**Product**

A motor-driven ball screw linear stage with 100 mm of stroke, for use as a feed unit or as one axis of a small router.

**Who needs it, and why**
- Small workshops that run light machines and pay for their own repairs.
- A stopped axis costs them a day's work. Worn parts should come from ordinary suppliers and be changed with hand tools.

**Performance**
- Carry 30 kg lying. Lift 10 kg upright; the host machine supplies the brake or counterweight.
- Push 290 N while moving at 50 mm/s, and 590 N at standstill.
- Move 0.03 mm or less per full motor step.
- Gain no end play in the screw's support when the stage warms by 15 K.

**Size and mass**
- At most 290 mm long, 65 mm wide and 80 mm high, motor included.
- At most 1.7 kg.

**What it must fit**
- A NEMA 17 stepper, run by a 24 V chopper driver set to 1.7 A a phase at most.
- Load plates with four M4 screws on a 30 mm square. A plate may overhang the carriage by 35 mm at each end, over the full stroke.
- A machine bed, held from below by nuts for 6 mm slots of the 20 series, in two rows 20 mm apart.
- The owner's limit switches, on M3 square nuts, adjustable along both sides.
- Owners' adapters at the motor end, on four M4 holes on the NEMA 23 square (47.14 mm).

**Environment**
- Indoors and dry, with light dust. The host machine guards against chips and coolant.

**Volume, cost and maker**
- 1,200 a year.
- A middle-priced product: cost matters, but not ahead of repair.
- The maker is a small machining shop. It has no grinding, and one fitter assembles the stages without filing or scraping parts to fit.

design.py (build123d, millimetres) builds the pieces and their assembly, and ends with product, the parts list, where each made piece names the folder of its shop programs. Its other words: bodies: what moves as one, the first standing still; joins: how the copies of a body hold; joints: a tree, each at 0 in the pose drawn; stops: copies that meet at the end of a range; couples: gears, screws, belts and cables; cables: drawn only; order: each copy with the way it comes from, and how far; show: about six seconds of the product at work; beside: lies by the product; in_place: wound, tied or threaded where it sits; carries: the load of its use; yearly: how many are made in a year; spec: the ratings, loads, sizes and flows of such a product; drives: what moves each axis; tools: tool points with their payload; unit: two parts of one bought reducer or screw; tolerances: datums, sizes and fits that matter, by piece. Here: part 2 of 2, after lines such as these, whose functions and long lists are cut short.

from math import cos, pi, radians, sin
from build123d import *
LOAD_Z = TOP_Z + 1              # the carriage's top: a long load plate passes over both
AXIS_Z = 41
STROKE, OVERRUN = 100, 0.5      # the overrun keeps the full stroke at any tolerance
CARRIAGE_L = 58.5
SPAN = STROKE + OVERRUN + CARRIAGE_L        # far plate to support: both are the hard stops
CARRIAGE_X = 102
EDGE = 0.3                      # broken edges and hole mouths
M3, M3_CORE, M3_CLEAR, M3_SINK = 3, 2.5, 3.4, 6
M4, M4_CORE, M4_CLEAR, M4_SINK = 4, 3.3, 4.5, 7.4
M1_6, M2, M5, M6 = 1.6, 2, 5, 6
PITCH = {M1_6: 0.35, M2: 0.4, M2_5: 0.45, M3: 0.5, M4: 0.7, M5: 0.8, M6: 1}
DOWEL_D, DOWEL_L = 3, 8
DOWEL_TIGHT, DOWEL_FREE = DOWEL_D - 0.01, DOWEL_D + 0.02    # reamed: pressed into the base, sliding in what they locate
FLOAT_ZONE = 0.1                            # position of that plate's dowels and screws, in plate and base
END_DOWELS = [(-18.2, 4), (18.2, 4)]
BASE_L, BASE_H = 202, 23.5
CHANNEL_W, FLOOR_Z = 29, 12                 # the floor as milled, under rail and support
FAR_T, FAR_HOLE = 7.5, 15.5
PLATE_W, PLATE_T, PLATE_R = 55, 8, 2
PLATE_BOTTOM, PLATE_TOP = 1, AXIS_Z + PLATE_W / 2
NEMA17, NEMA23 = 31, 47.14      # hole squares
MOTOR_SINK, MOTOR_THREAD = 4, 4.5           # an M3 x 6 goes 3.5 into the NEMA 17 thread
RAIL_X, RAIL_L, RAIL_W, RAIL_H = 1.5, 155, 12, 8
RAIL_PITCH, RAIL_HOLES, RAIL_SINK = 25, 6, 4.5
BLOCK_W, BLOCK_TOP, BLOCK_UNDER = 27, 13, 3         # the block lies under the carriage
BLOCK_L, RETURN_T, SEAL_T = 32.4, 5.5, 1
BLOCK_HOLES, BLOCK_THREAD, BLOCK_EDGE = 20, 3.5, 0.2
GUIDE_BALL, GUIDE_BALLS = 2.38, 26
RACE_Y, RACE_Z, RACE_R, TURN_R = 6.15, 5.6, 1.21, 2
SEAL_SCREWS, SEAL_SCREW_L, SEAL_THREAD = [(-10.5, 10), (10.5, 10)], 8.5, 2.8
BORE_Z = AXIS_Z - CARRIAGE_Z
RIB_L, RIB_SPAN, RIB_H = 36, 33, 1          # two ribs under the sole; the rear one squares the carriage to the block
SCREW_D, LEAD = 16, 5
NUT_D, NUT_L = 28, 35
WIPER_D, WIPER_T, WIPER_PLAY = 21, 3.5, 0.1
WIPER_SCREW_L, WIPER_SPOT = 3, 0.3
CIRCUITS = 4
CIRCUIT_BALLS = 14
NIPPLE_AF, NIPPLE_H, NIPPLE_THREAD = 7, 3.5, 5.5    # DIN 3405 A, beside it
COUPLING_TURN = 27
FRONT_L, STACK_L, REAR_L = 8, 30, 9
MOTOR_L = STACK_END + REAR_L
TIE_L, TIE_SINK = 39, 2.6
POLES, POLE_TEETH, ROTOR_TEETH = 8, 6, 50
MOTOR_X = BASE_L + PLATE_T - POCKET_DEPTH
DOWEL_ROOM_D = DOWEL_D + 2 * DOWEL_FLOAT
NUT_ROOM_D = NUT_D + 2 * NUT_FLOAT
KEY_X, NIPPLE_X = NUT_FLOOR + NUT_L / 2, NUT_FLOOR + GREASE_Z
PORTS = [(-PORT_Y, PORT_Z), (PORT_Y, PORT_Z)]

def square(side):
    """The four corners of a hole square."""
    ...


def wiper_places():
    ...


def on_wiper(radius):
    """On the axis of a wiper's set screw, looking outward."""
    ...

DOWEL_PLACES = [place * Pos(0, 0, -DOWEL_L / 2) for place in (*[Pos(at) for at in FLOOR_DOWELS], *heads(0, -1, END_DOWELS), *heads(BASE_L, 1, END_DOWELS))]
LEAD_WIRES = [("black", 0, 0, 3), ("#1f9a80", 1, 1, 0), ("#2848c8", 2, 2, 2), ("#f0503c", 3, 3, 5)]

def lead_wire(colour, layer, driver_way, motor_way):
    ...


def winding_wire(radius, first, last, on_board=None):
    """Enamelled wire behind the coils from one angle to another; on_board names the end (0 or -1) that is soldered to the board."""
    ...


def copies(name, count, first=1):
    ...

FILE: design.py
def thread(d, start, end, male=False):
    return {"male": male, "d": d, "pitch": PITCH[d], "from": list(start), "to": list(end)}


def part_of(unit, material, finish, grams, **more):
    return {"bought": unit, "material": material, "finish": finish, "grams": grams, **more}


MOTOR = "NEMA 17 stepper motor 42 x 47, 1.8 deg, 1.7 A, 1.8 ohm, 0.52 N m"
SCREW_SET = "ball screw 1605 C7 with machined ends and a cylindrical nut ZEM 28 x 35"
BEARING = "shielded angular contact ball bearing 7900AC, 10 x 22 x 6, 25 deg"
BLOCK = "linear guide block MGN12H"
BLACK = "black anodised"

BLOCK_PARTS = ["Guide block-1", *copies("Return cap", 2), *copies("End seal", 2), *copies("Seal screw", 4), *copies("Guide ball", 2 * GUIDE_BALLS)]
NUT_PARTS = ["Ball nut-1", *copies("Deflector", CIRCUITS), *copies("Wiper", 2), *copies("Wiper screw", 2), *copies("Nut ball", CIRCUITS * CIRCUIT_BALLS)]
ROTOR_PARTS = ["Motor shaft-1", *copies("Rotor cup", 2), "Rotor magnet-1", *copies("Rotor spacer", 2), *copies("Motor bearing inner ring", 2)]
STATOR_PARTS = ["Motor front cap-1", "Stator-1", "Motor rear cap-1", *copies("Insulator", 2), *copies("Coil", POLES), *copies("Tie screw", 4),
                *copies("Motor bearing outer ring", 2), "Wave washer-1", "Motor board-1", "Motor socket-1"]
AT_FAR_PLATE = CARRIAGE_L / 2 - CARRIAGE_X
AT_SUPPORT = AT_FAR_PLATE + STROKE + OVERRUN

product = {
    "name": "Ball screw linear stage, 100 mm stroke",
    "yearly": 1200,
    "pieces": {
        "Base": {"folder": "base", "material": "aluminium 6063-T6", "finish": "anodised aluminium"},
        "Far plate": {"folder": "far_plate", "material": "aluminium 6061-T6", "finish": BLACK},
        "Support": {"folder": "support", "material": "aluminium 6061-T6", "finish": BLACK},
        "Motor plate": {"folder": "motor_plate", "material": "aluminium 6061-T6", "finish": BLACK},
        "Carriage": {"folder": "carriage", "material": "aluminium 6061-T6", "finish": BLACK},
        "Coupling": {"folder": "coupling", "material": "aluminium 6061-T6", "finish": "aluminium"},
        "Keeper": {"folder": "keeper", "material": "structural steel S355", "finish": "blackened steel"},
        "Rail strip": {"folder": "rail_strip", "material": "mild steel S235", "finish": "zinc steel"},
        "Foot strip": {"folder": "foot_strip", "material": "mild steel S235", "finish": "zinc steel"},
        "Plate screw": {"bought": "ISO4762 M4x12", "finish": "blackened steel"},
        "Keeper screw": {"bought": "ISO4762 M3x10", "finish": "blackened steel"},
        "Support screw": {"bought": "ISO4762 M3x10", "finish": "blackened steel"},
        "Rail screw": {"bought": "ISO4762 M3x8", "finish": "blackened steel"},
        "Clamp screw": {"bought": "ISO4762 M2.5x8", "finish": "blackened steel"},
        "Motor screw": {"bought": "ISO4762 M3x6", "finish": "blackened steel"},
        "Carriage screw": {"bought": "ISO7380 M3x6", "finish": "blackened steel"},
        "Key screw": {"bought": "ISO4026 M5x8", "finish": "blackened steel"},
        "Dowel": {"bought": "ISO2338 3x8"},
        "Grease nipple": part_of("funnel grease nipple DIN 3405 A, M6", "free-cutting steel 11SMnPb30", "zinc steel", 1.9, threads=[thread(M6, (0, 0, 0), (0, 0, -NIPPLE_THREAD), True)]),
        "Shim": part_of("shim ring DIN 988, 16 x 22 x 0.3", "spring steel", "steel", 0.4),
        "Bearing outer ring": part_of(BEARING, "bearing steel 100Cr6", "steel", 6.2),
        "Bearing inner ring": part_of(BEARING, "bearing steel 100Cr6", "steel", 3.3),
        "Rail": part_of("linear guide rail MGN12, 155 long", "bearing steel 100Cr6", "steel", 101),
        "Guide block": part_of(BLOCK, "stainless steel 420", "steel", 45, threads=[
            *[thread(M3, (x, y, BLOCK_TOP), (x, y, BLOCK_TOP - BLOCK_THREAD)) for x, y in square(BLOCK_HOLES)],
            *[thread(M1_6, (way * BLOCK_L / 2, y, z), (way * (BLOCK_L / 2 - SEAL_THREAD), y, z)) for way in (-1, 1) for y, z in SEAL_SCREWS]]),
        "Return cap": part_of(BLOCK, "acetal (POM)", "black plastic", 1.2),
        "End seal": part_of(BLOCK, "rubber NBR", "black rubber", 0.3),
        "Seal screw": part_of(BLOCK, "stainless steel 304", "steel", 0.2, threads=[thread(M1_6, (0, 0, 0), (0, 0, -SEAL_SCREW_L), True)]),
        "Guide ball": part_of(BLOCK, "stainless steel 420", "chrome", 0.055),
        "Ball screw": part_of(SCREW_SET, "bearing steel 100Cr6", "polished steel", 222),
        "Ball nut": part_of(SCREW_SET, "case-hardening steel 16MnCr5", "steel", 81, threads=[
            thread(M2, *[(place * on_wiper(d / 2)).position for d in (NUT_D, WIPER_D)]) for place in wiper_places()]),
        "Deflector": part_of(SCREW_SET, "sintered steel", "steel", 1.6),
        "Nut ball": part_of(SCREW_SET, "bearing steel 100Cr6", "chrome", 0.13),
        "Wiper": part_of(SCREW_SET, "acetal (POM)", "white plastic", 0.9),
        "Wiper screw": part_of(SCREW_SET, "bolt steel 23MnB4", "blackened steel", 0.06, threads=[thread(M2, (0, 0, 0), (0, 0, -WIPER_SCREW_L), True)]),
        "Motor front cap": part_of(MOTOR, "aluminium A380", "black paint", 22, threads=[
            thread(M3, (x, y, mouth), (x, y, MOTOR_THREAD)) for mouth in (0, FRONT_L) for x, y in square(NEMA17)]),
        "Motor rear cap": part_of(MOTOR, "aluminium A380", "black paint", 24),
        "Stator": part_of(MOTOR, "electrical steel M400-50A", "#323236 paint", 150),
        "Insulator": part_of(MOTOR, "PA6", "white plastic", 0.7),
        "Coil": part_of(MOTOR, "copper", "copper", 5),
        "Tie screw": part_of(MOTOR, "bolt steel 23MnB4", "blackened steel", 2.4, threads=[thread(M3, (0, 0, -STACK_L), (0, 0, -TIE_L), True)]),
        "Motor shaft": part_of(MOTOR, "stainless steel 303", "steel", 11),
        "Rotor cup": part_of(MOTOR, "electrical steel M400-50A", "steel", 46),
        "Rotor magnet": part_of(MOTOR, "neodymium magnet", "nickel", 5),
        "Rotor spacer": part_of(MOTOR, "PA6", "white plastic", 0.1),
        "Motor bearing outer ring": part_of(MOTOR, "bearing steel 100Cr6", "steel", 3.5),
        "Motor bearing inner ring": part_of(MOTOR, "bearing steel 100Cr6", "steel", 1.4),
        "Wave washer": part_of(MOTOR, "spring steel", "steel", 0.2),
        "Motor board": part_of(MOTOR, "FR4", "green plastic", 0.2),
        "Motor socket": part_of(MOTOR, "PA6", "white plastic", 0.4),
        "Motor plug": part_of("plug JST PHR-6, 2 A, on the motor lead", "PA6", "white plastic", 0.4),
        "Driver plug": part_of("plug JST XHP-4, 3 A, on the motor lead", "PA6", "white plastic", 0.5),
        "Rubber band": part_of("rubber band", "rubber NR", "#f0a820 rubber", 0.3),
    },
    "bodies": {
        "frame": ["Base-1"],
        "carriage": ["Carriage-1", *copies("Carriage screw", 4), "Keeper-1", *copies("Keeper screw", 2), "Key screw-1", "Grease nipple-1", *BLOCK_PARTS, *NUT_PARTS],
        "screw": ["Ball screw-1", *copies("Bearing inner ring", 2), "Coupling-1", *copies("Clamp screw", 2), *ROTOR_PARTS],
    },
    "joins": [
        *[[dowel, "Base-1", "press"] for dowel in copies("Dowel", len(DOWEL_PLACES))],
        ["Coupling-1", "Ball screw-1", "clamp"],
        ["Coupling-1", "Motor shaft-1", "clamp"],
    ],
    "joints": [
        {"name": "travel", "type": "slide", "on": "frame", "moves": "carriage", "at": [CARRIAGE_X, 0, FLOOR_Z + RACE_Z], "axis": [1, 0, 0], "range": [AT_FAR_PLATE, AT_SUPPORT]},
        {"name": "screw", "type": "hinge", "on": "frame", "moves": "screw", "at": [SPAN, 0, AXIS_Z], "axis": [1, 0, 0]},
    ],
    "stops": [
        {"joint": "travel", "at": AT_FAR_PLATE, "between": ["Carriage-1", "Far plate-1"]},
        {"joint": "travel", "at": AT_SUPPORT, "between": ["Carriage-1", "Support-1"]},
    ],
    "couples": [{"follows": "screw", "drive": "travel", "ratio": -360 / LEAD, "between": ["Ball screw-1", "Ball nut-1"], "unit": True}],
    # 0.52 N m through a 5 mm lead at 90% gives 588 N at standstill, just short of the 590 N asked, and half of it running; 600 rpm gives 50 mm/s.
    # A 7900 of 25 degrees bears 1400 N along its axis; at a stall it carries 590 N and what is left of the preload, 950 N at most.
    "drives": [{"joint": "travel", "by": ["Stator-1", "Motor shaft-1"], "rated": 290, "peak": 590, "speed": 50, "brake": False}],
    # The payload is for the stage lying. Upright it lifts 10 kg, which falls when the power is cut unless the host's brake or counterweight holds it.
    "tools": [{"on": "Carriage-1", "at": [CARRIAGE_X, 0, LOAD_Z], "payload_kg": 30}],
    "carries": [{"on": ["Carriage-1"], "newtons": 300}],
    # Supply: the host's 24 V two-phase chopper driver, 1.7 A a phase; the host's stop button cuts that driver's supply.
    # Phase A: black and green; phase B: red and blue; 26 AWG from the driver's XH plug (3 A) to the motor's PH plug (2 A).
    # The lead comes unplugged. Its PH plug mates with the socket under the rear cap, whose board feeds four coils in series a phase.
    # There is no brake, encoder, sensor, fan or guard; fuse and guarding are the host machine's.
    "cables": [
        *[lead_wire(*wire) for wire in LEAD_WIRES],
        *[winding_wire(radius, first + 90 * k + 5, first + 90 * k + 85) for radius, first in ((15.5, 0), (16.4, 45)) for k in range(3)],
        winding_wire(17.3, -18, -3, 0), winding_wire(17.8, 275, 338, -1), winding_wire(17.3, 18, 42, 0), winding_wire(16.4, 318, 345, -1),
    ],
    "beside": ["Driver plug-1", "Rubber band-1"],
    # Screws go in with medium thread locker: M2.5 at 0.7 N m, M3 at 1.3 N m (the keeper's at 0.6), M4 at 2.4 N m.
    # Shoulders, bores and dowels locate every part but the ball nut and the motor plate, which are set to the screw; rail and block are pushed against their rear shoulders with their datum sides.
    # Each screw is tightened at its step, but for the key screw and the keeper's.
    "order": [
        {"put": ["Base-1"]},
        {"put": copies("Dowel", 2), "from": [0, 0, 1], "travel": 25},
        {"put": copies("Dowel", 2, 3), "from": [-1, 0, 0], "travel": 15},
        {"put": copies("Dowel", 2, 5), "from": [1, 0, 0], "travel": 15},
        {"put": ["Rail strip-1"], "from": [-1, 0, 0], "travel": 165},
        {"put": ["Rail-1"], "from": [0, 0, 1], "travel": 30},
        {"put": copies("Rail screw", RAIL_HOLES), "from": [0, 0, 1], "travel": 30},
        {"put": copies("Foot strip", 2), "from": [1, 0, 0], "travel": 55},
        {"put": ["Support-1"], "from": [0, 0, 1], "travel": 30},
        {"put": copies("Support screw", 4), "from": [0, 0, 1], "travel": 50},
        # Built on the bench. Both bearings slide onto the screw by hand.
        {"group": "slide", "steps": [
            {"put": BLOCK_PARTS},
            {"put": ["Carriage-1"], "from": [0, 0, 1], "travel": 30},
            {"put": copies("Carriage screw", 4), "from": [0, 0, 1], "travel": 40},
            {"put": ["Ball screw-1", *NUT_PARTS], "from": [1, 0, 0], "travel": 145},
            # The key screw is run in until the nut lies on the front of its bore, and backed off three quarters of a turn; thread locker holds it there.
            {"put": ["Key screw-1", "Grease nipple-1"], "from": [0, 1, 0], "travel": 20},
            {"put": ["Keeper-1"], "from": [1, 0, 0], "travel": 70},
            # The keeper's screws stay a quarter turn loose until both bearings are home.
            {"put": copies("Keeper screw", 2), "from": [1, 0, 0], "travel": 80},
            {"put": ["Bearing outer ring-2", "Bearing inner ring-2"], "from": [1, 0, 0], "travel": 35},
            {"put": ["Bearing outer ring-1", "Bearing inner ring-1"], "from": [-1, 0, 0], "travel": 20}]},
        {"put": ["@slide"], "from": [-1, 0, 0], "travel": 195},
        # The shim is picked 0.05 to 0.1 thicker than the room gauged behind the far bearing. Far plate and base spring by that much:
        # 100 to 330 N of preload, which outlasts the 0.04 that the base outgrows the screw by in 20 K.
        {"group": "far end", "steps": [
            {"put": ["Far plate-1"]},
            {"put": ["Shim-1"], "from": [1, 0, 0], "travel": 15}]},
        {"put": ["@far end"], "from": [-1, 0, 0], "travel": 20},
        {"put": copies("Plate screw", 2), "from": [-1, 0, 0], "travel": 25},
        # The nut is set: the carriage is run to both stops and back to mid-stroke, so that the screw centres the nut. There the keeper's screws
        # are tightened in turn, by a straight driver with a long ball-end blade that passes the support's sides, and the stroke is tried for tight spots.
        {"put": ["Coupling-1"], "from": [1, 0, 0], "travel": 35},
        {"group": "motor", "steps": [
            {"put": ["Motor plate-1"]},
            {"put": STATOR_PARTS + ROTOR_PARTS, "from": [1, 0, 0], "travel": 35},
            {"put": copies("Motor screw", 4), "from": [-1, 0, 0], "travel": 30}]},
        # The coupling is clamped while the motor plate floats round its dowels, short of the base by the rotor's float, so that the screw centres the motor.
        {"put": ["@motor"], "from": [1, 0, 0], "travel": 30},
        {"put": copies("Clamp screw", 2), "from": [0, -cos(radians(COUPLING_TURN)), sin(radians(COUPLING_TURN))], "travel": 40},
        {"put": copies("Plate screw", 2, 3), "from": [1, 0, 0], "travel": 65},
        {"put": ["Motor plug-1", "Driver plug-1"], "from": [0, 0, 1], "travel": 80},
        {"put": ["Rubber band-1"], "in_place": "wound"},
    ],
    # The nut's float takes up the offset between screw and guide, and the floor of its bore keeps it square: 0.02 to the carriage's sole and rear rib.
    # The base's dowels keep the screw parallel to the rail, so they are held to the faces that locate the guide.
    # The motor plate's dowels and screws are held close enough to leave it its float.
    "tolerances": {
        "Carriage": {"general": "ISO 2768-mK", "datums": [[0, 0, 0], [0, BLOCK_W / 2, -EDGE], [CARRIAGE_L / 2, 0, RIB_H]],
                     "features": [{"at": [KEY_X, 0, BORE_Z], "d": NUT_ROOM_D, "size": "H9", "position": 0.1}]},
        "Base": {"general": "ISO 2768-mK", "datums": [[SPAN / 2, RAIL_W / 3, FLOOR_Z], [SPAN / 2, RAIL_W / 2, FLOOR_Z + EDGE], [0, 0, FLOOR_Z / 4]],
                 "features": [{"at": [BASE_L - DOWEL_L / 4, y, z], "d": d, "position": FLOAT_ZONE} for d, places in ((DOWEL_TIGHT, END_DOWELS), (M4, PORTS)) for y, z in places]},
        "Motor plate": {"general": "ISO 2768-mK",
                        "features": [{"at": [PLATE_T / 2, y, z], "d": d, "position": FLOAT_ZONE} for d, places in ((DOWEL_ROOM_D, END_DOWELS), (M4_SINK, PORTS)) for y, z in places]},
    },
    "show": [
        {"move": {"travel": AT_SUPPORT}, "seconds": 0.9},
        {"move": {"travel": AT_FAR_PLATE}, "seconds": 3.2},
        {"move": {"travel": 0}, "seconds": 2.3},
    ],
    "spec": {
        "size": [FAR_T + MOTOR_X + MOTOR_L, None, PLATE_TOP],
        "grams": 1500,
        "volts": 24,
        "loads": [{"joint": "travel", "newtons": 590}],
        "mates": [["Motor plate-1", "NEMA 17"]],
        "work": [{"drive": "travel", "by": "motor", "out": "travel", "travel": STROKE, "newtons": 100, "rated": 290}],
    },
}
